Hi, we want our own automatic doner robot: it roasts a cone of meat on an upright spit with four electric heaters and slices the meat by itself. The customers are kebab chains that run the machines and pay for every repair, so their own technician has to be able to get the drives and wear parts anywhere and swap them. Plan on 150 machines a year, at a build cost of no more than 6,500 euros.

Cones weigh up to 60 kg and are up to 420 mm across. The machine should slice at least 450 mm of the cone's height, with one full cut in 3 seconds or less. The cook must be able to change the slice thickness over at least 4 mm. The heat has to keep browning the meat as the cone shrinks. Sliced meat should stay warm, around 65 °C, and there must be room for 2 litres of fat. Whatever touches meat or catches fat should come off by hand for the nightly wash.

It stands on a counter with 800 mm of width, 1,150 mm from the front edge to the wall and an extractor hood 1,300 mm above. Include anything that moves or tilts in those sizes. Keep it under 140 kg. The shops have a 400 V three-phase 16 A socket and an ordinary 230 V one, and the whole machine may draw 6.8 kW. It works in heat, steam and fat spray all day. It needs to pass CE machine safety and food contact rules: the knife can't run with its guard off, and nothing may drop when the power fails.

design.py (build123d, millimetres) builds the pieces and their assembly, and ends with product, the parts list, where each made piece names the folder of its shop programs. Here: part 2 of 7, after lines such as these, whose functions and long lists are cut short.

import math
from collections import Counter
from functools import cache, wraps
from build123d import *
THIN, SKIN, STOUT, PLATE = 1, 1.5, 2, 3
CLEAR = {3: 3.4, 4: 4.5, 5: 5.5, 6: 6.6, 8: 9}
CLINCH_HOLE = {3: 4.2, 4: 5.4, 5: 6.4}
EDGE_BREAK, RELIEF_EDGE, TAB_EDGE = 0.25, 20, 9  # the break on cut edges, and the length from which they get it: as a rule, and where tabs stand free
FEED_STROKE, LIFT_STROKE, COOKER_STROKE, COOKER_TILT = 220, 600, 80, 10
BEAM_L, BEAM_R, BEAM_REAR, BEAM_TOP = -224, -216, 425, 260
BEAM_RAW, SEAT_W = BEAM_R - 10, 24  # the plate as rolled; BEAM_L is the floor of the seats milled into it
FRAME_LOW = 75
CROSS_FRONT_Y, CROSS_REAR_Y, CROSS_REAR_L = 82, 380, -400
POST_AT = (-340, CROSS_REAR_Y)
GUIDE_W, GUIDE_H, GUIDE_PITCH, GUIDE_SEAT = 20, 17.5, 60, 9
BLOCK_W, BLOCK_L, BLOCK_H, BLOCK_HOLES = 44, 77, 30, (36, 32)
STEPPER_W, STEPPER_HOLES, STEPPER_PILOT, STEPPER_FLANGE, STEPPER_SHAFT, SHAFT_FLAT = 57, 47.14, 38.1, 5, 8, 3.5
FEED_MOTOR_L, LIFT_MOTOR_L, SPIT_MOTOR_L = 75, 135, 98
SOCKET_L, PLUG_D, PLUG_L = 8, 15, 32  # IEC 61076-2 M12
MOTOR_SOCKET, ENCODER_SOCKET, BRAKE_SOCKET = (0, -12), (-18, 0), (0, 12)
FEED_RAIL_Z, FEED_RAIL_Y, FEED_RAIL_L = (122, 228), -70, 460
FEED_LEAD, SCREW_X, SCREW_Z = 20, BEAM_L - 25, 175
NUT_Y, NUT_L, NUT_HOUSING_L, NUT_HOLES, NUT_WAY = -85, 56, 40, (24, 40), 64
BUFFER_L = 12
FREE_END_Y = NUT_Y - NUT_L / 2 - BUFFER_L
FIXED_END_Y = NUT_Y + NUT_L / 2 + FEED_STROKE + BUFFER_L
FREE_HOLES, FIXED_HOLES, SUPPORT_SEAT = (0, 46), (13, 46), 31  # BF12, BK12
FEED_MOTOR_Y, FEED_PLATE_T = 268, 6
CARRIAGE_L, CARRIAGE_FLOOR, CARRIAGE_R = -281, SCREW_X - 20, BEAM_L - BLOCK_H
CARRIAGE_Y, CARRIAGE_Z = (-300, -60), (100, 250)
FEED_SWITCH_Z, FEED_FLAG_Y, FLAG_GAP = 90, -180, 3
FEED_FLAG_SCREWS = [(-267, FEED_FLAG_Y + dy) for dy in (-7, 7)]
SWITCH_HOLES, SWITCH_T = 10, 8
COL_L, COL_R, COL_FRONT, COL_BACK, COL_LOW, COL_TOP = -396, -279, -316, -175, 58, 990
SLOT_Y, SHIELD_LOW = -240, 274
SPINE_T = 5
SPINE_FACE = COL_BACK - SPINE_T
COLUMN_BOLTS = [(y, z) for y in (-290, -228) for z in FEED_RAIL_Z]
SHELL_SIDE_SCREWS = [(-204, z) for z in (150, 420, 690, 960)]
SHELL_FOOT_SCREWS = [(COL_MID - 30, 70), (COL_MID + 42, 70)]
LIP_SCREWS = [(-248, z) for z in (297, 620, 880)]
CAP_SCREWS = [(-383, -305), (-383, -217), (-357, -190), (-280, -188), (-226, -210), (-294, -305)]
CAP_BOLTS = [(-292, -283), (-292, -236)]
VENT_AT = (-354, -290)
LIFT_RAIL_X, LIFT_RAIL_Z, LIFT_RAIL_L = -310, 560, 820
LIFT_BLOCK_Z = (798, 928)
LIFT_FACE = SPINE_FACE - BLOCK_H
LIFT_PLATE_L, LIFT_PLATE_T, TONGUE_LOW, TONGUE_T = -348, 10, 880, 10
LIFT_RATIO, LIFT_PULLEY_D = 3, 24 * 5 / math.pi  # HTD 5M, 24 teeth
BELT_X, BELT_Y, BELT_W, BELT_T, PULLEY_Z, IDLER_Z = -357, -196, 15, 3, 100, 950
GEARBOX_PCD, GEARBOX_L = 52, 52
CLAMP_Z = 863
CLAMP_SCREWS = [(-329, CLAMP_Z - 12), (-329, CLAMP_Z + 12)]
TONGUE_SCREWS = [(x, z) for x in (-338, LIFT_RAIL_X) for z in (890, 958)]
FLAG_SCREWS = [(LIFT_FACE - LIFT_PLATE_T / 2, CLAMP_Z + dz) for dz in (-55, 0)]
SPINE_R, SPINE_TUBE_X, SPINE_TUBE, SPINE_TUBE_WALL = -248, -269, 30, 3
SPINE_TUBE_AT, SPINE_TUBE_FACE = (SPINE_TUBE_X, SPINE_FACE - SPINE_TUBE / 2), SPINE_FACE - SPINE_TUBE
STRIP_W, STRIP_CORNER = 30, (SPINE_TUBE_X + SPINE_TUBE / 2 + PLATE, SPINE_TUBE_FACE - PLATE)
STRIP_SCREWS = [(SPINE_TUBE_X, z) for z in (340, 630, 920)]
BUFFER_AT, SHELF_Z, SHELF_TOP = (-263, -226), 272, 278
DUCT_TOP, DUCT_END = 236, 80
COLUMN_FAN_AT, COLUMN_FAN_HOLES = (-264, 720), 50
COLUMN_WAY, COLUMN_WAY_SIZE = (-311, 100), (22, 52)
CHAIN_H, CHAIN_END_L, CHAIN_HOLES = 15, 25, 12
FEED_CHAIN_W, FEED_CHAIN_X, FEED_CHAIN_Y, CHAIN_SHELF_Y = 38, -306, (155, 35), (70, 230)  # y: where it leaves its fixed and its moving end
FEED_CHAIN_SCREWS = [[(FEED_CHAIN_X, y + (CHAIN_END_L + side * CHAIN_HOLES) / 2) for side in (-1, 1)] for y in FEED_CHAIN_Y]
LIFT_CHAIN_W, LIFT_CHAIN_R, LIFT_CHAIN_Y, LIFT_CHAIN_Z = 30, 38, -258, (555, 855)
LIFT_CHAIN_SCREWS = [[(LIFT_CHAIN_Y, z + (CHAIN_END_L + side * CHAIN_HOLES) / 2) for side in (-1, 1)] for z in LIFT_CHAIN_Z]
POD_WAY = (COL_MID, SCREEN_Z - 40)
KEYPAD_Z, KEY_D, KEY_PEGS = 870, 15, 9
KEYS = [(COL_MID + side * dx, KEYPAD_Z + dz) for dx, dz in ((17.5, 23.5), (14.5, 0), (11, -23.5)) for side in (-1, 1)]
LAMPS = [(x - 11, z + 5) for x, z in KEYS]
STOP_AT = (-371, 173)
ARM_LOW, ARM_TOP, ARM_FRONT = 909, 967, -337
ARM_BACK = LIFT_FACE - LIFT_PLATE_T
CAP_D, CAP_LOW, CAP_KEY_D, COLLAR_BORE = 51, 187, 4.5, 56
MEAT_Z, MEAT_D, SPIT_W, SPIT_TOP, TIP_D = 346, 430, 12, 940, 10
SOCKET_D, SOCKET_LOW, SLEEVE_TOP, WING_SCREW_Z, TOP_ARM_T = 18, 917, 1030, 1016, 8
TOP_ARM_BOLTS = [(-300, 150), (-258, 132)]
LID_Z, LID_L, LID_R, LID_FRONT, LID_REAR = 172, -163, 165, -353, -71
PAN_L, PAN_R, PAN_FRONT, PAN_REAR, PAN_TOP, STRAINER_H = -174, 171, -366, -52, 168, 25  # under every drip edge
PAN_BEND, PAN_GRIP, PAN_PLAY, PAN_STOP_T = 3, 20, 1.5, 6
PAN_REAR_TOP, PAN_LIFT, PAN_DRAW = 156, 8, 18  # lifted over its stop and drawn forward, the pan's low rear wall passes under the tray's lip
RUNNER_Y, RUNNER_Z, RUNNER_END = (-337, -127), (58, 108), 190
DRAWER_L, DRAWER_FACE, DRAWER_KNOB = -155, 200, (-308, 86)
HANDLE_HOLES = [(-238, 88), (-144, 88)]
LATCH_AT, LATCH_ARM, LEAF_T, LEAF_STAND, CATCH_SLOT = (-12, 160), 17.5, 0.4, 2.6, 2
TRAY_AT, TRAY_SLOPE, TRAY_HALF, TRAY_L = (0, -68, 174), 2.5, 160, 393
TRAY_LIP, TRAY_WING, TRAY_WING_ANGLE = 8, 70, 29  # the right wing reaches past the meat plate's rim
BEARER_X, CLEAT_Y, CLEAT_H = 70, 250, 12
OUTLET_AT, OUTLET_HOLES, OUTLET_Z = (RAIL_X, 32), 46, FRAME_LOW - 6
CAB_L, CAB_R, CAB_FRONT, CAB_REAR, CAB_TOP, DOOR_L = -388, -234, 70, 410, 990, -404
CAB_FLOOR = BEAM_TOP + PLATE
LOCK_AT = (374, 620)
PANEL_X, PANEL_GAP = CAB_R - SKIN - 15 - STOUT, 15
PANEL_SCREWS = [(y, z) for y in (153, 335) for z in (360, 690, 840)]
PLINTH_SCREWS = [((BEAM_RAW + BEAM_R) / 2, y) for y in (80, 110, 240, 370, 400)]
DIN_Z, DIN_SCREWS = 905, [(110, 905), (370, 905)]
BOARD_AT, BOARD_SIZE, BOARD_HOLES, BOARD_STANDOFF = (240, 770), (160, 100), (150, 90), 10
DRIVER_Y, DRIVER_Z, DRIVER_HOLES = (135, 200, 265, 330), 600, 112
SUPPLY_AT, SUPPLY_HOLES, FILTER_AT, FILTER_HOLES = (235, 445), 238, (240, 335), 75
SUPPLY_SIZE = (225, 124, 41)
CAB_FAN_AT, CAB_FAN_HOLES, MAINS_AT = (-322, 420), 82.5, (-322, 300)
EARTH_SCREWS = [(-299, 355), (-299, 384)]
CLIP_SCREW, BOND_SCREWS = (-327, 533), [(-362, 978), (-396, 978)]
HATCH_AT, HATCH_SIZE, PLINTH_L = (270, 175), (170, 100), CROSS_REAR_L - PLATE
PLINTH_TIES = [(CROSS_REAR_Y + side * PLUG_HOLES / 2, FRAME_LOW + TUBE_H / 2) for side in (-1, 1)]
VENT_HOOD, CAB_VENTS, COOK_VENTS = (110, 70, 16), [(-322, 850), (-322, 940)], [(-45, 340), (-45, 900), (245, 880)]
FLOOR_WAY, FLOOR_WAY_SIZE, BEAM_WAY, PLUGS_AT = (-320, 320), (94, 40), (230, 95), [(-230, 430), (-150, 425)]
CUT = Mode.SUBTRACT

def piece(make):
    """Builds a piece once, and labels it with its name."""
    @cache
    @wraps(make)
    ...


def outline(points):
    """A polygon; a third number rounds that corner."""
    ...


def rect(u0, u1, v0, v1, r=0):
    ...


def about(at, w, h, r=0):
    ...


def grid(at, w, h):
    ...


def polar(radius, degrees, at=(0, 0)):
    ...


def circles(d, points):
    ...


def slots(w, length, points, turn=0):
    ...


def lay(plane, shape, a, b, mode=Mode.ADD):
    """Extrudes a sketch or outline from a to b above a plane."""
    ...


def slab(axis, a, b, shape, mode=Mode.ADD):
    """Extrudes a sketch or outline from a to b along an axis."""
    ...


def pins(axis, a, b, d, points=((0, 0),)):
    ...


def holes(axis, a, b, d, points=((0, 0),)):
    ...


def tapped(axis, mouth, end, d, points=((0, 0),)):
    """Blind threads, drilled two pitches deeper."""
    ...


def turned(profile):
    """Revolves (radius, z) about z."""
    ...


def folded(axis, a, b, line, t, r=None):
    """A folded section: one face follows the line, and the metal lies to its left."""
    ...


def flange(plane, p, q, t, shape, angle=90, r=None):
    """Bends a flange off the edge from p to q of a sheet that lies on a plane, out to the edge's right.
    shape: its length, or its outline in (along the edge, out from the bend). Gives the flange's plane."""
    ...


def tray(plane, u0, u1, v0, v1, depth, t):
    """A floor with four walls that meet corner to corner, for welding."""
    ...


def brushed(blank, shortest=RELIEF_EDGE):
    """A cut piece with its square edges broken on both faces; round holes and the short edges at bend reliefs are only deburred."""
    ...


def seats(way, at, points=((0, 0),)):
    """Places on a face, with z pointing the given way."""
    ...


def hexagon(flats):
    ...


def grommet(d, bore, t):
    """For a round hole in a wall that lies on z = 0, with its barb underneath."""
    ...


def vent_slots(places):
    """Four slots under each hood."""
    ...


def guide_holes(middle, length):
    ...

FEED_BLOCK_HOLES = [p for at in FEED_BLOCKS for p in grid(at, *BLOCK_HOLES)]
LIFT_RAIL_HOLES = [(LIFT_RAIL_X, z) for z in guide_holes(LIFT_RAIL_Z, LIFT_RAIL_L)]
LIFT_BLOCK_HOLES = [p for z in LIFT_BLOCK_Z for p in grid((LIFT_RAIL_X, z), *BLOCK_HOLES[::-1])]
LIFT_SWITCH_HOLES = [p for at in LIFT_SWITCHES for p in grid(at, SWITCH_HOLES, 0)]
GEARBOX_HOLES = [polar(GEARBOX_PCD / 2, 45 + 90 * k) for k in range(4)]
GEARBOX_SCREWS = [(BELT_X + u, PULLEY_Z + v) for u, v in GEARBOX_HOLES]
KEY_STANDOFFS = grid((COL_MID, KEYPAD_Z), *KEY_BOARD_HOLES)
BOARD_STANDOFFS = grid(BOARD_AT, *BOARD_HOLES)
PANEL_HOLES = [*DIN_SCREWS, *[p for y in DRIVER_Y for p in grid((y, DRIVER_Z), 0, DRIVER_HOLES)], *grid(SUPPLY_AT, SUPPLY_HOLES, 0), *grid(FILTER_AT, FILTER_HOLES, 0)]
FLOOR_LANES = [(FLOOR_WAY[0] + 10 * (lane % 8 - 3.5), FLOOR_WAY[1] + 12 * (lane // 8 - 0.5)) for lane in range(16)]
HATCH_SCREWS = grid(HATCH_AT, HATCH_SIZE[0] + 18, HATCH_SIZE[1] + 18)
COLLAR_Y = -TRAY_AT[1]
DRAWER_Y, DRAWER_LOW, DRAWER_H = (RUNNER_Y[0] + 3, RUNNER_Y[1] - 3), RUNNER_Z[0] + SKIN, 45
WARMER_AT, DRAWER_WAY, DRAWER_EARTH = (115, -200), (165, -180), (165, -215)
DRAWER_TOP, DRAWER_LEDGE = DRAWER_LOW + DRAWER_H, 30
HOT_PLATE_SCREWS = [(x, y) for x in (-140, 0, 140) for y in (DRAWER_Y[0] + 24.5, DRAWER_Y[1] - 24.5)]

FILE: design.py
@piece
def make_drawer():
    front, rear = DRAWER_Y
    corners = [(DRAWER_FACE - SKIN, rear - 2), (DRAWER_L + 2, rear - 2), (DRAWER_L + 2, front + 2), (DRAWER_FACE - SKIN, front + 2)]
    floor = Plane.XY.offset(DRAWER_LOW)
    with BuildPart() as part:
        lay(floor, corners, 0, THIN)
        flange(floor, *corners[1:3], THIN, DRAWER_H - 2)
        for p, q in (corners[:2], corners[2:]):
            wall = flange(floor, p, q, THIN, DRAWER_H - 4)
            flange(wall, (0, 4 - DRAWER_H), (math.dist(p, q), 4 - DRAWER_H), THIN, DRAWER_LEDGE - 2)
        holes("z", DRAWER_TOP - THIN, DRAWER_TOP, CLINCH_HOLE[3], HOT_PLATE_SCREWS)
        holes("z", DRAWER_LOW, DRAWER_LOW + THIN, 12, [DRAWER_WAY])
        holes("z", DRAWER_LOW, DRAWER_LOW + THIN, CLEAR[4], [DRAWER_EARTH])
    return part.part


@piece
def make_drawer_front():
    with BuildPart() as part:
        folded("y", RUNNER_Y[0] - 1, RUNNER_Y[1] + 1, [(DRAWER_FACE - SKIN, RUNNER_Z[1] + 1), (DRAWER_FACE - SKIN, 48), (DRAWER_FACE + 16, 48)], SKIN)
        holes("x", DRAWER_FACE - SKIN, DRAWER_FACE, CLEAR[6], HANDLE_HOLES)
        holes("x", DRAWER_FACE - SKIN, DRAWER_FACE, 9, [DRAWER_KNOB])
        holes("x", DRAWER_FACE - SKIN, DRAWER_FACE, CLEAR[4], grid(DRAWER_KNOB, 0, 28))
    return part.part


@piece
def make_drawer_handle():
    (a, z), (b, _) = HANDLE_HOLES
    x = DRAWER_FACE
    with BuildPart() as part:
        slab("z", z - 9, z + 9, [(x, a - 12), (x + 40, a + 8, 10), (x + 40, b - 8, 10), (x, b + 12), (x, b - 10), (x + 25, b - 20, 5), (x + 25, a + 20, 5), (x, a + 10)])
        chamfer([e for e in part.edges().filter_by(Plane.XY) if e.center().X > x + 0.1], 2)
        holes("x", x, x + 11, 6, HANDLE_HOLES)
    return part.part


@piece
def make_hot_plate():  # shuts the drawer over its live parts, and lies 0.5 under the meat pan
    with BuildPart() as part:
        slab("z", DRAWER_TOP, DRAWER_TOP + PLATE, rect(DRAWER_L, DRAWER_FACE - SKIN, DRAWER_Y[0] + 18, DRAWER_Y[1] - 18, 2))
        with Locations(*seats("+z", DRAWER_TOP + PLATE, HOT_PLATE_SCREWS)):
            CounterSinkHole(CLEAR[3] / 2, 3.45, PLATE, 90)
    return part.part


@piece
def make_warmer():
    with BuildPart() as part:
        slab("z", DRAWER_TOP - 3, DRAWER_TOP, rect(-145, 155, DRAWER_Y[0] + DRAWER_LEDGE + 3, DRAWER_Y[1] - DRAWER_LEDGE - 3, 10))
        slab("z", DRAWER_TOP - 16, DRAWER_TOP - 3, about(WARMER_AT, 24, 30, 3))
    return part.part


@piece
def make_meat_pan():
    with BuildPart() as part:
        folded("x", PAN_L + THIN, PAN_R - THIN, [(PAN_FRONT, PAN_TOP), (PAN_FRONT, RUNNER_Z[1]), (PAN_REAR, RUNNER_Z[1]), (PAN_REAR, PAN_REAR_TOP)], THIN, PAN_BEND)
    return part.part


def pan_end_blank():  # welded tight to the pan all round; its top is folded over as a grip
    middle, knee, r = (PAN_FRONT + PAN_REAR) / 2, PAN_TOP - 2 * THIN, PAN_BEND + THIN
    with BuildPart() as part:
        slab("x", 0, THIN, [(PAN_FRONT, RUNNER_Z[1], r), (PAN_REAR, RUNNER_Z[1], r), (PAN_REAR, PAN_REAR_TOP), (PAN_REAR - 6, PAN_TOP, 2), (middle + 62, PAN_TOP), (middle + 62, knee - 1),
                            (middle + 60, knee - 1), (middle + 60, knee), (middle - 60, knee), (middle - 60, knee - 1), (middle - 62, knee - 1), (middle - 62, PAN_TOP), (PAN_FRONT, PAN_TOP)])
        flange(Plane.YZ, (middle + 60, knee), (middle - 60, knee), THIN, [(0, 0), (120, 0), (120, PAN_GRIP, 6), (0, PAN_GRIP, 6)], 95)
    return part.part


@piece
def make_pan_end():
    return brushed(pan_end_blank())


@piece
def make_strainer():
    low, front, rear = RUNNER_Z[1] + THIN, PAN_FRONT + THIN + PAN_BEND, PAN_REAR - THIN - PAN_BEND
    top = low + STRAINER_H
    with BuildPart() as part:
        folded("x", PAN_L + 3, PAN_R - 3, [(rear, low), (rear, top), (front, top), (front, low)], THIN)
        holes("z", top - THIN, top, 6, [((PAN_L + PAN_R) / 2 + 35 * i, (front + rear) / 2 + 35 * j) for i in range(-4, 5) for j in range(-3, 4)])
    return part.part


def pan_lid_blank():
    with BuildPart() as part:
        folded("x", LID_L, LID_R, [(LID_REAR, LID_Z - 10), (LID_REAR, LID_Z), (LID_FRONT, LID_Z), (LID_FRONT, LID_Z - 10)], THIN)
        for y in (LID_FRONT, LID_REAR - THIN):  # legs that stand on the strainer
            slab("y", y, y + THIN, rect(LID_L + 25, LID_R - 25, RUNNER_Z[1] + THIN + STRAINER_H, LID_Z - 10))
        slab("z", LID_Z - THIN, LID_Z, slots(9, 38, [((LID_L + LID_R) / 2, LID_FRONT + 20)]), CUT)
    return part.part


@piece
def make_pan_lid():
    return brushed(pan_lid_blank())


def rear_tray_blank():
    """Its front edge is turned down into the meat pan, as a drip lip."""
    start, front = 13.5, 2 * THIN
    run = TRAY_L - start - 3
    with BuildPart() as part:
        slab("z", 0, THIN, rect(-TRAY_HALF, TRAY_HALF, front, TRAY_L))
        flange(Plane.XY, (-TRAY_HALF, front), (TRAY_HALF, front), THIN, TRAY_LIP - THIN, -90)
        flange(Plane.XY, (TRAY_HALF, start), (TRAY_HALF, TRAY_L - 3), THIN, [(0, 0), (run, 0), (run + 18, 37, 3), (345, 37), (110, TRAY_WING), (0, TRAY_WING, 3)], TRAY_WING_ANGLE)
        flange(Plane.XY, (-TRAY_HALF, TRAY_L - 3), (-TRAY_HALF, start), THIN, 14, 45)
        flange(Plane.XY, (TRAY_HALF - 3, TRAY_L), (3 - TRAY_HALF, TRAY_L), THIN,
               [(0, 0), (2 * TRAY_HALF - 6, 0), (2 * TRAY_HALF - 6, 20, 3), (8, 20), (8, 27, 2), (-12, 27, 2), (-12, 16)], 45)
        holes("z", 0, THIN, COLLAR_BORE + 2.7, [(0, COLLAR_Y)])
    return part.part


@piece
def make_rear_tray():
    return brushed(rear_tray_blank())


@piece
def make_tray_cleat():  # under the rear tray, it drops into the bearers' notches and straddles them
    with BuildPart() as part:
        slab("y", CLEAT_Y - PLATE / 2, CLEAT_Y + PLATE / 2, rect(-BEARER_X - 15, BEARER_X + 15, -CLEAT_H, 0, 1))
        for x in (-BEARER_X, BEARER_X):
            slab("y", CLEAT_Y - PLATE, CLEAT_Y + PLATE, about((x, -CLEAT_H), 2 * PLATE, CLEAT_H), CUT)
    return part.part


@piece
def make_tray_collar():  # wide enough to pass the hub's cap with the tray tilted
    r = COLLAR_BORE / 2
    with BuildPart() as part:
        turned([(r, -THIN - 1), (r + 1.25, -THIN - 1), (r + 1.25, 0), (r + 2.5, 0), (r + 2.5, 7.5), (r + 2, 8), (r, 8)])
    return part.part


@piece
def make_tray_catch():
    with BuildPart() as part:
        slab("x", -11, 11, [(-4, 0), (4, 0), (4, LEAF_STAND + LEAF_T), (0, 4), (-2, 7, 1), (-5, 7, 1), (-5, 4)])
        holes("z", 0, 7, 3, grid((0, 0), 10, 0))
    return part.part


@piece
def make_catch_leaf():  # its vee lies in the slot of the rim's tab, and rides over it either way
    tip = SKIN - CATCH_SLOT / 2
    with BuildPart() as part:
        folded("x", -11, 11, [(4, LEAF_STAND), (LATCH_ARM - LEAF_STAND + tip, LEAF_STAND), (LATCH_ARM, tip), (LATCH_ARM + 4, tip + 4)], LEAF_T)
    return part.part


# Cabinet

def plinth_blank():  # its left wall is screwed to the rear cross member, and carries the cabinet's front corner as a girder
    floor, left, rear, drop = Plane.XY.offset(BEAM_TOP), PLINTH_L + 2 * PLATE, CAB_REAR + 2, BEAM_TOP - PLATE - FRAME_LOW
    with BuildPart() as part:
        lay(floor, rect(left, BEAM_R + 2, CAB_FRONT + SKIN, rear), 0, PLATE)
        flange(floor, (left, rear - 4), (left, CAB_FRONT + SKIN), PLATE, drop, -90)
        flange(floor, (BEAM_RAW - 3, rear), (left + 4, rear), PLATE, drop, -90)
        holes("z", BEAM_TOP, CAB_FLOOR, CLEAR[5], PLINTH_SCREWS)
        holes("z", BEAM_TOP, CAB_FLOOR, CLEAR[6], [POST_AT])
        slab("z", BEAM_TOP, CAB_FLOOR, about(FLOOR_WAY, *FLOOR_WAY_SIZE, 10), CUT)
        slab("x", PLINTH_L, CROSS_REAR_L, about(HATCH_AT, *HATCH_SIZE, 8), CUT)
        holes("x", PLINTH_L, CROSS_REAR_L, CLINCH_HOLE[4], HATCH_SCREWS)
        holes("x", PLINTH_L, CROSS_REAR_L, CLEAR[5], PLINTH_TIES)
    return part.part


@piece
def make_plinth():
    return brushed(plinth_blank())


@piece
def make_vent_hood():  # open only downward, it keeps spray and skewers out of the slots under it
    w, h, depth = VENT_HOOD
    face, corners = Plane.XY.offset(depth - THIN), [(w / 2 - 2, -h / 2), (w / 2 - 2, h / 2 - 2), (2 - w / 2, h / 2 - 2), (2 - w / 2, -h / 2)]
    with BuildPart() as part:
        lay(face, corners, 0, THIN)
        for p, q in zip(corners, corners[1:]):
            flange(face, p, q, THIN, depth - 2, -90)
    return part.part


@piece
def make_plinth_hatch():  # over the feed motor and its coupling
    with BuildPart() as part:
        slab("x", PLINTH_L - SKIN, PLINTH_L, about(HATCH_AT, HATCH_SIZE[0] + 32, HATCH_SIZE[1] + 32, 6))
        holes("x", PLINTH_L - SKIN, PLINTH_L, CLEAR[4], HATCH_SCREWS)
    return part.part


@piece
def make_entry_plate():  # its last grommet is spare, and stays shut
    w, h = FLOOR_WAY_SIZE
    with BuildPart() as part:
        slab("z", CAB_FLOOR, CAB_FLOOR + 3, about(FLOOR_WAY, w + 8, h + 8, 14))
        slab("z", BEAM_TOP, CAB_FLOOR, about(FLOOR_WAY, w, h, 10))
        slab("z", BEAM_TOP - 2, BEAM_TOP, about(FLOOR_WAY, w + 1, h + 1, 10.5))
        holes("z", BEAM_TOP - 2, CAB_FLOOR + 3, 7.2, FLOOR_LANES[:-1])
    return part.part


def cabinet_blank():
    front, rear = (CAB_FRONT, CAB_FRONT + SKIN), (CAB_REAR - SKIN, CAB_REAR)
    with BuildPart() as part:
        folded("z", CAB_FLOOR, CAB_TOP - STOUT, [(CAB_L, CAB_FRONT + 17), (CAB_L, CAB_FRONT), (CAB_R, CAB_FRONT), (CAB_R, CAB_REAR), (CAB_L, CAB_REAR), (CAB_L, CAB_REAR - 17)], SKIN)
        slab("y", *front, rect(CAB_L + 5, CARRIAGE_L - 8, DUCT_TOP + 4, CAB_FLOOR))
        holes("y", *front, CLEAR[5], [*EARTH_SCREWS, CLIP_SCREW, BOND_SCREWS[0]])
        holes("x", CAB_R - SKIN, CAB_R, CLEAR[5], PANEL_SCREWS)
        holes("y", *rear, 86, [CAB_FAN_AT])
        holes("y", *rear, CLEAR[4], grid(CAB_FAN_AT, CAB_FAN_HOLES, CAB_FAN_HOLES))
        holes("y", *rear, 16.3, [MAINS_AT])
        slab("y", *rear, vent_slots(CAB_VENTS), CUT)
    return part.part


@piece
def make_cabinet():
    return brushed(cabinet_blank())


def cabinet_roof_blank():
    with BuildPart() as part:
        slab("z", CAB_TOP - STOUT, CAB_TOP, rect(CAB_L, CAB_R, CAB_FRONT, CAB_REAR, 3))
        holes("z", CAB_TOP - STOUT, CAB_TOP, CLEAR[8], TOP_ARM_BOLTS)
    return part.part


@piece
def make_cabinet_roof():
    return brushed(cabinet_roof_blank())


@piece
def make_roof_doubler():
    with BuildPart() as part:
        slab("z", CAB_TOP - STOUT - 10, CAB_TOP - STOUT, rect(-325, CAB_R - 6, 100, 185, 5))
        holes("z", CAB_TOP - STOUT - 10, CAB_TOP - STOUT, 8, TOP_ARM_BOLTS)
    return part.part


def door_blank():
    with BuildPart() as part:
        tray(Plane.YZ.offset(DOOR_L), CAB_FRONT, CAB_REAR, CAB_FLOOR + 2, CAB_TOP, CAB_L - DOOR_L, THIN)
        slab("x", DOOR_L, DOOR_L + THIN, circles(19.3, [LOCK_AT]) & outline(about(LOCK_AT, 20, 16.3)), CUT)  # cam lock, 19 x 16
        holes("y", CAB_FRONT, CAB_FRONT + THIN, CLEAR[4], BOND_SCREWS[1:])
    return part.part


@piece
def make_door():
    return brushed(door_blank(), TAB_EDGE)


@piece
def make_hinge_pin():
    with BuildPart() as part:
        pins("z", -16, 0, 8)
        slab("z", -16, 0, [(0.5, 0), (3.5, 0), (6, 4), (0.5, 4)])
        pins("z", 0, 12, 5)
    return part.part


@piece
def make_hinge_eye():
    with BuildPart() as part:
        pins("z", 0, 16, 8)
        slab("z", 0, 16, [(-0.5, 0), (-3, -1.5), (-11, 4), (-4.5, 4)])
        holes("z", 0, 13, 5.1)
    return part.part


@piece
def make_lock_body():
    with BuildPart() as part:
        turned([(5.05, -17), (9.5, -17), (9.5, 0), (11.5, 0), (10.5, 2), (6.05, 2), (6.05, -1.05), (5.05, -1.05)])
        for side in (-1, 1):
            slab("z", -17, 0, about((0, side * 9), 20, 2), CUT)
    return part.part


@piece
def make_lock_barrel():
    with BuildPart() as part:
        turned([(0, -17.5), (5, -17.5), (5, -1), (6, -1), (6, 2), (0, 2)])
        slab("z", -19.5, -17.5, about((0, 0), 6, 6))
        slab("z", -2, 2, about((0, 0), 1.5, 7), CUT)
        holes("z", -19.5, -11, 4)
    return part.part


@piece
def make_lock_nut():
    with BuildPart() as part:
        slab("z", -THIN - 4, -THIN, hexagon(22))
        holes("z", -THIN - 4, -THIN, 19)
    return part.part


@piece
def make_lock_cam():
    with BuildPart() as part:
        slab("z", -19.5, -17.5, rect(-9, 30, -8, 8, 6))
        slab("z", -19.5, -17.5, about((0, 0), 6, 6), CUT)
    return part.part


@piece
def make_panel():
    with BuildPart() as part:
        slab("x", PANEL_X, PANEL_X + STOUT, rect(CAB_FRONT + 30, CAB_REAR - 30, 295, 962, 5))
        holes("x", PANEL_X, PANEL_X + STOUT, CLEAR[5], PANEL_SCREWS)
        holes("x", PANEL_X, PANEL_X + STOUT, CLINCH_HOLE[4], PANEL_HOLES)
        holes("x", PANEL_X, PANEL_X + STOUT, CLINCH_HOLE[3], BOARD_STANDOFFS)
    return part.part


@piece
def make_panel_spacer():
    with BuildPart() as part:
        slab("z", 0, PANEL_GAP, hexagon(10))
        holes("z", 0, PANEL_GAP, 5)
    return part.part


def bare_board(size, pattern):
    slab("z", 0, 1.6, about((0, 0), *size, 2))
    holes("z", 0, 1.6, 3.2, grid((0, 0), *pattern))


@piece
def make_main_board():
    with BuildPart() as part:
        bare_board(BOARD_SIZE, BOARD_HOLES)
    return part.part


@piece
def make_din_rail():  # TS 35 x 7.5
    with BuildPart() as part:
        slab("x", -138, 138, [(-17.5, 7.5), (-17.5, 6.5), (-13.5, 6.5), (-13.5, 0), (13.5, 0), (13.5, 6.5), (17.5, 6.5), (17.5, 7.5), (12.5, 7.5), (12.5, 1), (-12.5, 1), (-12.5, 7.5)])
        holes("z", 0, 1, CLEAR[4], grid((0, 0), DIN_SCREWS[1][0] - DIN_SCREWS[0][0], 0))
    return part.part


def din_device(width, height, depth):
    """A case with a clip for the rail, and a terminal step at each end."""
    h = height / 2
    slab("x", -width / 2, width / 2, [(-h, 3), (-16.5, 3), (-16.5, 6.5), (-17.5, 6.5), (-17.5, 7.5), (17.5, 7.5), (17.5, 6.5), (16.5, 6.5), (16.5, 3), (h, 3),
                                      (h, depth - 18), (22, depth - 18), (22, depth), (-22, depth), (-22, depth - 18), (-h, depth - 18)])


@piece
def make_breaker():
    with BuildPart() as part:
        din_device(36, 84, 72)
        slab("z", 72, 80, about((0, 4), 30, 7, 1))
    return part.part


@piece
def make_contactor():
    with BuildPart() as part:
        din_device(45, 78, 92)
    return part.part


@piece
def make_control_supply():
    with BuildPart() as part:
        din_device(53, 90, 58)
    return part.part


@piece
def make_terminal_strip():
    with BuildPart() as part:
        din_device(52, 60, 48)
    return part.part


def flanged_case(w, h, depth, ears):
    """A case with a screw ear at each end of x."""
    slab("z", 0, STOUT, about((0, 0), ears + 10, min(h, 30), 2))
    slab("z", 0, depth, about((0, 0), w, h, 1))
    holes("z", 0, STOUT, CLEAR[4], grid((0, 0), ears, 0))


@piece
def make_drive_supply():
    with BuildPart() as part:
        flanged_case(*SUPPLY_SIZE, SUPPLY_HOLES)
        holes("z", SUPPLY_SIZE[2] - 2, SUPPLY_SIZE[2], 56, [(50, 0)])
    return part.part


@piece
def make_mains_filter():
    with BuildPart() as part:
        flanged_case(62, 50, 32, FILTER_HOLES)
    return part.part


def driver():
    flanged_case(100, 34, 66, DRIVER_HOLES)
    slab("z", 66, 76, about((-24, 0), 36, 12))
    slab("z", 66, 76, about((24, 0), 36, 12))


@piece
def make_stepper_driver():
    with BuildPart() as part:
        driver()
    return part.part


@piece
def make_knife_driver():
    with BuildPart() as part:
        driver()
        pins("z", 66, 70, 5)
    return part.part


@piece
def make_earth_bar():
    with BuildPart() as part:
        slab("z", 0, 9, about((0, 0), 12, 60))
        holes("z", 0, 9, 5, grid((0, 0), 0, EARTH_SCREWS[1][1] - EARTH_SCREWS[0][1]))
    return part.part


def fan(w, t, pattern):
    slab("z", 0, t, about((0, 0), w, w, 4))
    holes("z", 0, t, w - 4)
    pins("z", 0, t, 0.42 * w)
    for k in range(7):
        slab("z", 2, t - 2, [polar(0.15 * w, k * 360 / 7), polar(w / 2 - 1, k * 360 / 7), polar(w / 2 - 1, k * 360 / 7 + 18)])
    holes("z", 0, t, 4, grid((0, 0), pattern, pattern))


def air_filter(w, h, pattern):
    slab("z", 0, 6, about((0, 0), w, h, 4))
    slab("z", 0, 6, slots(4, pattern - 14, [(0, 8 * k) for k in range(-int(h // 20), int(h // 20) + 1)]), CUT)
    holes("z", 0, 6, CLEAR[4], grid((0, 0), pattern, pattern))


@piece
def make_cabinet_fan():
    with BuildPart() as part:
        fan(92, 25, CAB_FAN_HOLES)
    return part.part


@piece
def make_cabinet_filter():
    with BuildPart() as part:
        air_filter(115, 120, CAB_FAN_HOLES)
    return part.part


def gland(d, bore):
    neck, cap = d / 2 - 0.4, d / 2 + 2.6
    pins("z", -8, 0, d)
    slab("z", 0, 3.5, hexagon(1.2 * d))
    turned([(0, 3.5), (neck, 3.5), (neck, 5.5), (cap, 5.5), (cap, 19), (neck, 25), (0, 25)])
    holes("z", -8, 25, bore)


@piece
def make_mains_gland():
    with BuildPart() as part:
        gland(16, 9)
    return part.part


@piece
def make_heater_gland():
    with BuildPart() as part:
        gland(20, 13)
    return part.part


@piece
def make_breather():
    with BuildPart() as part:
        gland(16, 3)
    return part.part


@piece
def make_warmer_outlet():
    with BuildPart() as part:
        slab("z", 0, 3, about((0, 0), 30, OUTLET_HOLES + 10, 5))
        turned([(0, 3), (18, 3), (18, 24, 3), (6, 28), (0, 28)])
        holes("z", 0, 3, CLEAR[4], grid((0, 0), 0, OUTLET_HOLES))
    return part.part


@piece
def make_drawer_grommet():
    with BuildPart() as part:
        grommet(12, 6, THIN)
    return part.part


@piece
def make_mains_plug():  # CEE 7/7
    with BuildPart() as part:
        turned([(0, 0), (18, 0), (18, 20), (7, 42), (0, 42)])
        pins("z", -19, 0, 4.8, grid((0, 0), 19, 0))
    return part.part


@piece
def make_heater_plug():  # IEC 60309, 16 A, five poles
    with BuildPart() as part:
        turned([(0, -10), (24, -10), (24, -37), (28, -37), (28, 0), (30, 0), (30, 45), (14, 85), (0, 85)])
        pins("z", -35, -10, 5, [polar(13, 72 * k) for k in range(5)])
    return part.part


def top_arm_blank():
    (x0, y0), (x1, y1) = TOP_ARM_BOLTS
    with BuildPart() as part:
        slab("z", CAB_TOP, CAB_TOP + TOP_ARM_T, [(20, -20, 19), (20, 20, 19), (-30, 24, 30), (x1 + 30, y1 + 25, 30), (x0 - 5, y0 + 32, 8), (x0 - 28, y0 - 18, 8), (x1, y1 - 35), (-40, -20, 30)])
        holes("z", CAB_TOP, CAB_TOP + TOP_ARM_T, 24.2)
        holes("z", CAB_TOP, CAB_TOP + TOP_ARM_T, CLEAR[8], TOP_ARM_BOLTS)
    return part.part


@piece
def make_top_arm():
    return brushed(top_arm_blank())


@piece
def make_socket_sleeve():
    seat_z, top, bore = TOP_ARM_T, SLEEVE_TOP - CAB_TOP, SOCKET_D / 2 + 0.05
    with BuildPart() as part:
        turned([(bore, -6), (11.5, -6), (12, -5.5), (12, seat_z), (15, seat_z), (15, top - 0.5), (14.5, top), (bore + 0.5, top), (bore, top - 0.5)])
        holes("x", 0, 16, 6, [(0, WING_SCREW_Z - CAB_TOP)])
    return part.part


@piece
def make_socket_pin():
    length, r, bore = SLEEVE_TOP - SOCKET_LOW, SOCKET_D / 2, TIP_D / 2 + 0.25
    with BuildPart() as part:
        turned([(0, 28), (bore, 28), (bore, 20), (7, 20), (7, 0.3), (7.3, 0), (r - 0.5, 0), (r, 0.5), (r, length), (12, length), (16, length + 14), (15, length + 15), (0, length + 15)])
    return part.part


@piece
def make_socket_bush():
    with BuildPart() as part:
        ring(TIP_D + 0.1, 14.05, 0, 20)
    return part.part


@piece
def make_wing_screw():
    with BuildPart() as part:
        pins("z", 0, 9, 6)
        pins("z", 9, 26, 10)
        slab("y", -3, 3, rect(-19, 19, 24, 36, 5))
    return part.part


# Bought drive parts

def guide_rail(length):
    half = GUIDE_W / 2
    slab("x", -length / 2, length / 2, [(-half, 0), (half, 0), (half, 5), (half - 2, 8), (half - 2, 11), (half, 13), (half, GUIDE_H),
                                        (-half, GUIDE_H), (-half, 13), (2 - half, 11), (2 - half, 8), (-half, 5)])
    points = [(x, 0) for x in guide_holes(0, length)]
    holes("z", 0, GUIDE_SEAT, 6, points)
    holes("z", GUIDE_SEAT, GUIDE_H, 9.5, points)


def guide_block():
    half, top = GUIDE_W / 2 + 0.05, GUIDE_H + 0.05
    slab("x", -25, 25, rect(-BLOCK_W / 2, BLOCK_W / 2, 4.6, BLOCK_H))
    slab("x", -BLOCK_L / 2, BLOCK_L / 2, rect(1 - BLOCK_W / 2, BLOCK_W / 2 - 1, 4.6, BLOCK_H - 1))
    slab("x", -BLOCK_L / 2, BLOCK_L / 2, [(-half, 0), (half, 0), (half, 5.02), (half - 2, 8.02), (half - 2, 10.98), (half, 12.98), (half, top),
                                          (-half, top), (-half, 12.98), (2 - half, 10.98), (2 - half, 8.02), (-half, 5.02)], CUT)
    holes("z", BLOCK_H - 8, BLOCK_H, 5, grid((0, 0), *BLOCK_HOLES))


def stepper(length, stack=60, sockets=(MOTOR_SOCKET, ENCODER_SOCKET)):
    """The face lies on z = 0; encoder and brake lie under the rear cap, which carries the sockets."""
    half, waist = STEPPER_W / 2, STEPPER_HOLES / 2 - 5.5
    slab("z", -STEPPER_FLANGE, 0, about((0, 0), STEPPER_W, STEPPER_W, 3))
    slab("z", -length, -STEPPER_FLANGE, about((0, 0), STEPPER_W, 2 * waist))
    slab("z", -length, -STEPPER_FLANGE, about((0, 0), 2 * waist, 2 * half))
    pins("z", 0, 1.6, STEPPER_PILOT)
    holes("z", -STEPPER_FLANGE, 0, 5.2, grid((0, 0), STEPPER_HOLES, STEPPER_HOLES))
    pins("z", -length - SOCKET_L, -length, 12, sockets)
    motor_room(36, stack)


def motor_room(d, length):
    holes("z", -length - 0.05, -9.95, d + 0.6)
    holes("z", -length - 8.05, 2, STEPPER_SHAFT + 0.05)


def rotor(d, length, reach=21):
    pins("z", -length, -10, d)
    pins("z", -length - 8, reach, STEPPER_SHAFT)
    slab("z", 3, reach, rect(SHAFT_FLAT, 5, -4, 4), CUT)


def d_bore(d, flat, low, top):
    slab("z", low, top, circles(d, [(0, 0)]) & outline(rect(-d, flat, -d, d)), CUT)


def ring(bore, outside, low, top):
    pins("z", low, top, outside)
    holes("z", low, top, bore)


def belt_pulley(d, width, bore, hub):
    """A toothed pulley about z = 0, drawn to the belt's inner face."""
    ring(bore, d, -width / 2 - 0.5, width / 2 + 0.5)
    ring(bore, d + 7, -width / 2 - 1.5, -width / 2 - 0.5)
    ring(bore, d + 7, width / 2 + 0.5, width / 2 + 1.5)
    if hub:
        ring(bore, d - 7, width / 2 + 1.5, width / 2 + 1.5 + hub)
        holes("x", 0, d, 4, [(0, width / 2 + 1.5 + hub / 2)])


def belt(d, t, width, centres):
    slab("y", -width / 2, width / 2, slots(d + t, centres + d + t, [(0, centres / 2)], 90))
    slab("y", -width / 2, width / 2, slots(d - t, centres + d - t, [(0, centres / 2)], 90), CUT)


def limit_switch():
    slab("z", 0, SWITCH_T, about((0, 0), 28, 17, 1))
    holes("z", 0, SWITCH_T, CLEAR[3], grid((0, 0), SWITCH_HOLES, 0))


def chain_end(width):
    """The last link of an energy chain, which runs along x, with its strain relief; it lies on z = 0."""
    slab("x", -CHAIN_END_L / 2, CHAIN_END_L / 2, rect(-width / 2, width / 2, 0, CHAIN_H, 1))
    slab("x", -CHAIN_END_L / 2, CHAIN_END_L / 2, rect(3 - width / 2, width / 2 - 3, 3.8, CHAIN_H - 1.5), CUT)
    holes("z", 0, 3.8, 3, grid((0, 0), CHAIN_HOLES, 0))


@piece
def make_feed_chain_end():
    with BuildPart() as part:
        chain_end(FEED_CHAIN_W)
    return part.part


@piece
def make_lift_chain_end():
    with BuildPart() as part:
        chain_end(LIFT_CHAIN_W)
    return part.part


def moulded_plug(tail):
    r = PLUG_D / 2
    turned([(6, 0), (r, 0), (r, 20), (tail / 2, PLUG_L), (0, PLUG_L), (0, SOCKET_L + 1), (6, SOCKET_L + 1)])


@piece
def make_motor_plug():
    with BuildPart() as part:
        moulded_plug(9)
    return part.part


@piece
def make_signal_plug():  # for a motor's encoder or Hall sensors
    with BuildPart() as part:
        moulded_plug(7)
    return part.part


# X feed

@piece
def make_feed_rail():
    with BuildPart() as part:
        guide_rail(FEED_RAIL_L)
    return part.part


@piece
def make_feed_block():
    with BuildPart() as part:
        guide_block()
    return part.part


@piece
def make_ball_screw():
    with BuildPart() as part:
        pins("z", FREE_END_Y, FIXED_END_Y, 16)
        pins("z", FREE_END_Y - 18, FREE_END_Y, 10)
        pins("z", FIXED_END_Y, FIXED_END_Y + 45, 12)
        pins("z", FIXED_END_Y + 45, FEED_MOTOR_Y - 25, 10)
    return part.part


@piece
def make_screw_nut():
    with BuildPart() as part:
        slab("z", 0, 14, about((0, 0), 19, 19, 3))
        holes("z", 0, 14, 12)
    return part.part

@piece
def make_ball_nut():
    with BuildPart() as part:
        slab("y", -NUT_HOUSING_L / 2, NUT_HOUSING_L / 2, [(-20, -26), (8, -26), (20, -14), (20, 14), (8, 26), (-20, 26)])
        slab("y", NUT_HOUSING_L / 2, NUT_L / 2, circles(48, [(0, 0)]) & outline(about((0, 0), 39, 48)))
        pins("y", -NUT_L / 2, NUT_L / 2, 28)
        holes("y", -NUT_L / 2, NUT_L / 2, 16.05)
        holes("x", -20, -10, 5, grid((0, 0), *NUT_HOLES))
    return part.part


def screw_support(length, bore, pattern):
    slab("x", -length / 2, length / 2, [(-30, 0), (30, 0), (30, 32.5), (17, 32.5), (17, 43), (-17, 43), (-17, 32.5), (-30, 32.5)])
    holes("x", -length / 2, length / 2, bore + 0.05, [(0, BEAM_L - SCREW_X)])
    holes("z", 0, SUPPORT_SEAT, CLEAR[6], grid((0, 0), *pattern))
    holes("z", SUPPORT_SEAT, 33, 10.8, grid((0, 0), *pattern))


@piece
def make_free_support():
    with BuildPart() as part:
        screw_support(20, 10, FREE_HOLES)
    return part.part


@piece
def make_fixed_support():
    with BuildPart() as part:
        screw_support(25, 18, FIXED_HOLES)
        for a, b in ((-12.5, -12), (-10.05, 10.05), (12, 12.5)):
            holes("x", a, b, 26.05, [(0, BEAM_L - SCREW_X)])
    return part.part


@piece
def make_fixed_race():
    with BuildPart() as part:
        ring(12, 18, FIXED_END_Y, FIXED_END_Y + 25)
        ring(12, 26, FIXED_END_Y + 2.5, FIXED_END_Y + 22.5)
    return part.part


@piece
def make_feed_buffer():
    with BuildPart() as part:
        ring(18, 32, 0, BUFFER_L)
    return part.part


@piece
def make_feed_coupling():
    with BuildPart() as part:
        ring(10, 25, 0, 15)
        ring(STEPPER_SHAFT, 25, 15, 30)
    return part.part


@piece
def make_feed_motor():
    with BuildPart() as part:
        stepper(FEED_MOTOR_L, 35)
    return part.part


@piece
def make_feed_rotor():
    with BuildPart() as part:
        rotor(36, 35)
    return part.part


@piece
def make_feed_switch():
    with BuildPart() as part:
        limit_switch()
    return part.part


@piece
def make_feed_carriage():
    nut = grid((NUT_Y, SCREW_Z), *NUT_HOLES)
    with BuildPart() as part:
        slab("x", CARRIAGE_L, CARRIAGE_R, rect(*CARRIAGE_Y, *CARRIAGE_Z))
        slab("x", CARRIAGE_FLOOR, CARRIAGE_R, rect(*CARRIAGE_Y, SCREW_Z - NUT_WAY / 2, SCREW_Z + NUT_WAY / 2), CUT)
        holes("x", CARRIAGE_L, CARRIAGE_R, CLEAR[5], FEED_BLOCK_HOLES + nut)
        holes("x", CARRIAGE_L, CARRIAGE_L + 8, 9.5, FEED_BLOCK_HOLES)
        holes("x", CARRIAGE_L, CARRIAGE_L + 5.5, 9.5, nut)
        tapped("x", CARRIAGE_L, CARRIAGE_L + 17, 6, COLUMN_BOLTS)
        tapped("z", CARRIAGE_Z[0], CARRIAGE_Z[0] + 10, 4, FEED_FLAG_SCREWS)
    return part.part


@piece
def make_feed_flag():  # stands before one feed switch at each end of the stroke
    face, under = BEAM_RAW - SWITCH_T - FLAG_GAP, CARRIAGE_Z[0]
    with BuildPart() as part:
        folded("y", FEED_FLAG_Y - 14, FEED_FLAG_Y + 14, [(face, FEED_SWITCH_Z - 10), (face, under), (CARRIAGE_L + 6, under)], STOUT)
        holes("z", under - STOUT, under, CLEAR[4], FEED_FLAG_SCREWS)
    return part.part


# Column

SPINE_L, SPINE_TOP, FLOOR_TOP = COL_L + SKIN, COL_TOP - 4, COL_LOW + PLATE
TONGUE_FACE = ARM_BACK - TONGUE_T


def spine_blank():
    web, r = (SPINE_FACE, COL_BACK), 1.3 * SPINE_T
    left, right = SPINE_L + SPINE_T + r, CARRIAGE_L - SPINE_T - r
    with BuildPart() as part:
        folded("z", FLOOR_TOP, SPINE_TOP, [(SPINE_R, COL_BACK), (SPINE_L, COL_BACK), (SPINE_L, -215)], SPINE_T, r)
        slab("y", *web, [(right, FLOOR_TOP), (SPINE_R, FLOOR_TOP), (SPINE_R, SHELF_TOP), (right - 6, SHELF_TOP), (right - 6, SHELF_Z), (right, SHELF_Z)], CUT)
        folded("z", FLOOR_TOP, SHELF_Z, [(CARRIAGE_L, CARRIAGE_Y[0]), (CARRIAGE_L, COL_BACK), (left + 20, COL_BACK)], SPINE_T, r)
        holes("y", *web, 5, LIFT_RAIL_HOLES)
        holes("y", *web, 3, LIFT_SWITCH_HOLES)
        holes("y", *web, 40.3, [(BELT_X, PULLEY_Z)])
        holes("y", *web, CLEAR[5], GEARBOX_SCREWS)
        slab("y", *web, slots(8.5, 20, [(BELT_X, IDLER_Z + 2)], 90), CUT)
        slab("y", *web, slots(*COLUMN_WAY_SIZE, [COLUMN_WAY], 90), CUT)
        holes("x", CARRIAGE_L - SPINE_T, CARRIAGE_L, CLEAR[6], COLUMN_BOLTS)
        holes("x", SPINE_L, SPINE_L + SPINE_T, 4, SHELL_SIDE_SCREWS)
    return part.part


@piece
def make_spine():
    return brushed(spine_blank())


@piece
def make_spine_tube():  # stitched to the spine inside the column, it bears the arm's twist and leaves the column's back flat
    ends, wall = (SHELF_TOP, SPINE_TOP - 2), SPINE_TUBE_WALL
    with BuildPart() as part:
        slab("z", *ends, about(SPINE_TUBE_AT, SPINE_TUBE, SPINE_TUBE, 2 * wall))
        slab("z", *ends, about(SPINE_TUBE_AT, SPINE_TUBE - 2 * wall, SPINE_TUBE - 2 * wall, wall), CUT)
        holes("y", SPINE_TUBE_FACE, SPINE_TUBE_FACE + wall, 4, STRIP_SCREWS)
    return part.part


@piece
def make_column_floor():
    front = COL_FRONT + SKIN
    with BuildPart() as part:
        folded("x", SPINE_L + 2, CARRIAGE_L - 2, [(front, COL_LOW + 20), (front, COL_LOW), (COL_BACK, COL_LOW)], PLATE, 4)
        holes("y", front, front + PLATE, CLINCH_HOLE[4], SHELL_FOOT_SCREWS)
        holes("z", COL_LOW, FLOOR_TOP, 12.5, [VENT_AT])
    return part.part


@piece
def make_column_vent():
    with BuildPart() as part:
        turned([(3, -11), (6, -11), (6, 0), (10, 0), (10, 12), (14, 12), (14, 19, 3), (3, 19)])
    return part.part


@piece
def make_cap_frame():
    inner = COL_R - SKIN - 0.5
    with BuildPart() as part:
        slab("z", SPINE_TOP, COL_TOP, [(SPINE_L + 0.5, COL_FRONT + 2, 3), (inner, COL_FRONT + 2, 3), (inner, SLOT_Y + 4, 3), (-216, -218, 5), (-228, COL_BACK), (SPINE_L + 12, COL_BACK), (SPINE_L + 0.5, COL_BACK - 12)])
        slab("z", SPINE_TOP, COL_TOP, rect(-372, -306, -295, -202, 8), CUT)
        holes("z", SPINE_TOP, COL_TOP, 4, CAP_SCREWS)
        holes("z", SPINE_TOP, COL_TOP, CLEAR[6], CAP_BOLTS)
    return part.part


@piece
def make_column_cap():
    top, notch, tip = Plane.XY.offset(COL_TOP), (-268, -278), (-212, -228)
    with BuildPart() as part:
        lay(top, [(COL_L, COL_FRONT, 3), (COL_R, COL_FRONT, 3), (COL_R, notch[1] + 4, 2), notch, tip, (-224, COL_BACK, 3), (COL_L + 12, COL_BACK), (COL_L, COL_BACK - 12)], 0, STOUT)
        length = math.dist(notch, tip)
        flange(top, notch, tip, STOUT, [(0, 0), (length, 0), (length - 5, 12), (7, 12)], -45)
        holes("z", COL_TOP, COL_TOP + STOUT, CLEAR[4], CAP_SCREWS)
        holes("z", COL_TOP, COL_TOP + STOUT, CLEAR[6], CAP_BOLTS)
    return part.part


def column_shell_blank():
    front, left, right = (COL_FRONT, COL_FRONT + SKIN), (COL_L, COL_L + SKIN), (COL_R - SKIN, COL_R)
    with BuildPart() as part:
        folded("z", COL_LOW, COL_TOP, [(COL_L, COL_BACK - 11), (COL_L, COL_FRONT), (COL_R, COL_FRONT), (COL_R, SLOT_Y)], SKIN)
        slab("x", *right, rect(CARRIAGE_Y[0] - 2, SLOT_Y, COL_LOW, CARRIAGE_Z[1] + 3), CUT)
        holes("y", *front, CLEAR[4], SHELL_FOOT_SCREWS)
        holes("y", *front, 22.3, [STOP_AT])
        holes("y", *front, KEY_D + 1, KEYS)
        holes("y", *front, CLINCH_HOLE[3], KEY_STANDOFFS)
        holes("y", *front, 3, LAMPS)
        holes("y", *front, 30, [POD_WAY])
        holes("x", *left, CLEAR[4], SHELL_SIDE_SCREWS + grid(COLUMN_FAN_AT, COLUMN_FAN_HOLES, COLUMN_FAN_HOLES))
        holes("x", *left, 56, [COLUMN_FAN_AT])
        holes("x", *right, CLEAR[4], LIP_SCREWS)
    return part.part


@piece
def make_column_shell():
    return brushed(column_shell_blank())


@piece
def make_slot_lip():
    x = COL_R - SKIN
    with BuildPart() as part:
        slab("x", x - 4, x, rect(SLOT_Y - 18, SLOT_Y, SHIELD_LOW + 6, 900, 2))
        holes("x", x - 4, x, 4, LIP_SCREWS)
    return part.part


@piece
def make_slot_strip():
    """An angle over the spine's tube, which narrows the slot before rail and belt."""
    with BuildPart() as part:
        slab("z", SHELF_Z + 10, SPINE_TOP - 6, [(0, 0), (STRIP_W, 0), (STRIP_W, PLATE), (PLATE, PLATE), (PLATE, STRIP_W), (0, STRIP_W)])
        holes("x", 0, PLATE, CLEAR[4], [(STRIP_CORNER[0] - x, z) for x, z in STRIP_SCREWS])
    return part.part


@piece
def make_idler_guard():  # between the slot and the belt's nip
    x = LIFT_RAIL_X - BLOCK_W / 2 - 1.2
    with BuildPart() as part:
        slab("x", x - SKIN, x, [(SPINE_FACE, CLAMP_Z + 27), (SPINE_FACE, SPINE_TOP - 4), (LIFT_FACE + 2, SPINE_TOP - 4, 4), (LIFT_FACE + 2, CLAMP_Z + 27, 4)])
    return part.part


@piece
def make_loop_bracket():
    faces = (SPINE_L + SPINE_T, SPINE_L + SPINE_T + PLATE)
    with BuildPart() as part:
        slab("x", *faces, rect(LIFT_CHAIN_Y - LIFT_CHAIN_W / 2, -200, LIFT_CHAIN_Z[0], LIFT_CHAIN_Z[0] + CHAIN_END_L, 2))
        holes("x", *faces, CLEAR[3], LIFT_CHAIN_SCREWS[0])
    return part.part


@piece
def make_pod_grommet():
    with BuildPart() as part:
        grommet(30, 24, SKIN)
    return part.part


@piece
def make_spine_grommet():
    w, h = COLUMN_WAY_SIZE
    with BuildPart() as part:
        slab("y", SPINE_FACE - 2, SPINE_FACE, slots(w + 4, h + 4, [COLUMN_WAY], 90))
        slab("y", SPINE_FACE, COL_BACK, slots(w, h, [COLUMN_WAY], 90))
        slab("y", COL_BACK, COL_BACK + 2, slots(w + 1, h + 1, [COLUMN_WAY], 90))
        slab("y", SPINE_FACE - 2, COL_BACK + 2, slots(w - 5, h - 5, [COLUMN_WAY], 90), CUT)
    return part.part


@piece
def make_shield():
    with BuildPart() as part:
        folded("z", SHIELD_LOW, SPINE_TOP, [(-245, -204), (-226, -189), (-226, COL_BACK), (SPINE_R, COL_BACK)], SKIN)
    return part.part


@piece
def make_buffer_shelf():
    """Ties the tube's foot to the spine's bolted flange, and drains it."""
    left, right, front = CARRIAGE_L - SPINE_T, SPINE_R - 2, SLOT_Y + 2
    with BuildPart() as part:
        slab("z", SHELF_Z, SHELF_TOP, [(left, COL_BACK), (left, front), (right, front, 6), (right, COL_BACK)])
        holes("z", SHELF_Z, SHELF_TOP, 6, [BUFFER_AT])
        holes("z", SHELF_Z, SHELF_TOP, 10, [SPINE_TUBE_AT])
    return part.part


@piece
def make_lift_buffer():
    height = ARM_LOW - LIFT_STROKE - SHELF_TOP
    with BuildPart() as part:
        turned([(0, -6), (3, -6), (3, 0), (7, 0), (7, 10), (12, 10), (12, height - 8), (8, height), (0, height)])
    return part.part


@piece
def make_top_buffer():
    with BuildPart() as part:
        slab("z", ARM_TOP, SPINE_TOP, rect(CAP_BOLTS[0][0] - 8, CAP_BOLTS[0][0] + 8, CAP_BOLTS[0][1] - 8, ARM_BACK))
        holes("z", ARM_TOP, SPINE_TOP, 6, CAP_BOLTS)
    return part.part


def duct_blank():
    with BuildPart() as part:
        folded("y", COL_BACK, DUCT_END, [(CARRIAGE_L - 4, DUCT_TOP - 20), (CARRIAGE_L - 4, DUCT_TOP), (SPINE_L, DUCT_TOP), (SPINE_L, FLOOR_TOP)], SKIN)
        holes("z", DUCT_TOP - SKIN, DUCT_TOP, CLEAR[3], FEED_CHAIN_SCREWS[1])
    return part.part


@piece
def make_duct():
    return brushed(duct_blank())


@piece
def make_lift_rail():
    with BuildPart() as part:
        guide_rail(LIFT_RAIL_L)
    return part.part


@piece
def make_lift_block():
    with BuildPart() as part:
        guide_block()
    return part.part


@piece
def make_lift_switch():
    with BuildPart() as part:
        limit_switch()
    return part.part


@piece
def make_lift_motor():
    with BuildPart() as part:
        stepper(LIFT_MOTOR_L, sockets=(MOTOR_SOCKET, ENCODER_SOCKET, BRAKE_SOCKET))
    return part.part


@piece
def make_lift_rotor():
    with BuildPart() as part:
        rotor(36, 60)
    return part.part


@piece
def make_lift_gearbox():
    with BuildPart() as part:
        pins("z", -GEARBOX_L, 0, 60)
        pins("z", 0, 3, 40)
        slab("z", -GEARBOX_L, 12 - GEARBOX_L, about((0, 0), 60, 60, 4))
        holes("z", -GEARBOX_L, 2 - GEARBOX_L, STEPPER_PILOT + 0.05)
        holes("z", -GEARBOX_L, -25, 18.05)
        holes("z", -25.05, -11.95, 40.5)
        holes("z", -12, 3, 14.05)
        holes("z", -10, 0, 5, GEARBOX_HOLES)
        holes("z", -GEARBOX_L, 10 - GEARBOX_L, 5, grid((0, 0), STEPPER_HOLES, STEPPER_HOLES))
    return part.part


@piece
def make_lift_sun():
    with BuildPart() as part:
        pins("z", 3 - GEARBOX_L, -25.05, 18)
        d_bore(STEPPER_SHAFT, SHAFT_FLAT, 3 - GEARBOX_L, 21 - GEARBOX_L)
    return part.part


@piece
def make_lift_output():
    with BuildPart() as part:
        pins("z", -25, -12, 40)
        pins("z", -12, 38, 14)
        slab("z", 10, 34, about((7, 0), 4, 5))
    return part.part


@piece
def make_lift_pulley():
    with BuildPart() as part:
        belt_pulley(LIFT_PULLEY_D - BELT_T, BELT_W, 14, 8)
        slab("z", -10, 18, about((7, 0), 4.6, 5), CUT)
    return part.part


@piece
def make_idler():
    with BuildPart() as part:
        belt_pulley(LIFT_PULLEY_D - BELT_T, BELT_W, 17.05, 0)
    return part.part


@piece
def make_idler_sleeve():
    with BuildPart() as part:
        ring(8.2, 17, -9.2, 9.2)
        ring(8.2, 21, BELT_Y - SPINE_FACE, -9.2)
        ring(8.2, 21, 9.2, 11)
    return part.part


@piece
def make_lift_belt():
    with BuildPart() as part:
        belt(LIFT_PULLEY_D, BELT_T, BELT_W, IDLER_Z - PULLEY_Z)
    return part.part


@piece
def make_belt_clamp():
    run = BELT_X + LIFT_PULLEY_D / 2
    with BuildPart() as part:
        slab("y", LIFT_FACE, SPINE_FACE - 9, rect(run - 7, LIFT_RAIL_X - 13, CLAMP_Z - 20, CLAMP_Z + 20, 1))
        slab("y", BELT_Y - BELT_W / 2, SPINE_FACE, about((run, CLAMP_Z), BELT_T, 40), CUT)
        holes("y", LIFT_FACE, LIFT_FACE + 12, 4, CLAMP_SCREWS)
    return part.part


@piece
def make_lift_carriage():
    with BuildPart() as part:
        slab("y", ARM_BACK, LIFT_FACE, rect(LIFT_PLATE_L, LIFT_RAIL_X + BLOCK_W / 2 + 1, LIFT_BLOCK_Z[0] - 30, ARM_TOP))
        holes("y", ARM_BACK, LIFT_FACE, CLEAR[5], LIFT_BLOCK_HOLES)
        holes("y", ARM_BACK, ARM_BACK + 5.5, 9.5, LIFT_BLOCK_HOLES)
        holes("y", ARM_BACK, LIFT_FACE, CLEAR[4], CLAMP_SCREWS)
        holes("y", ARM_BACK, LIFT_FACE, 6, TONGUE_SCREWS)
        tapped("x", LIFT_PLATE_L, LIFT_PLATE_L + 10, 4, FLAG_SCREWS)
    return part.part
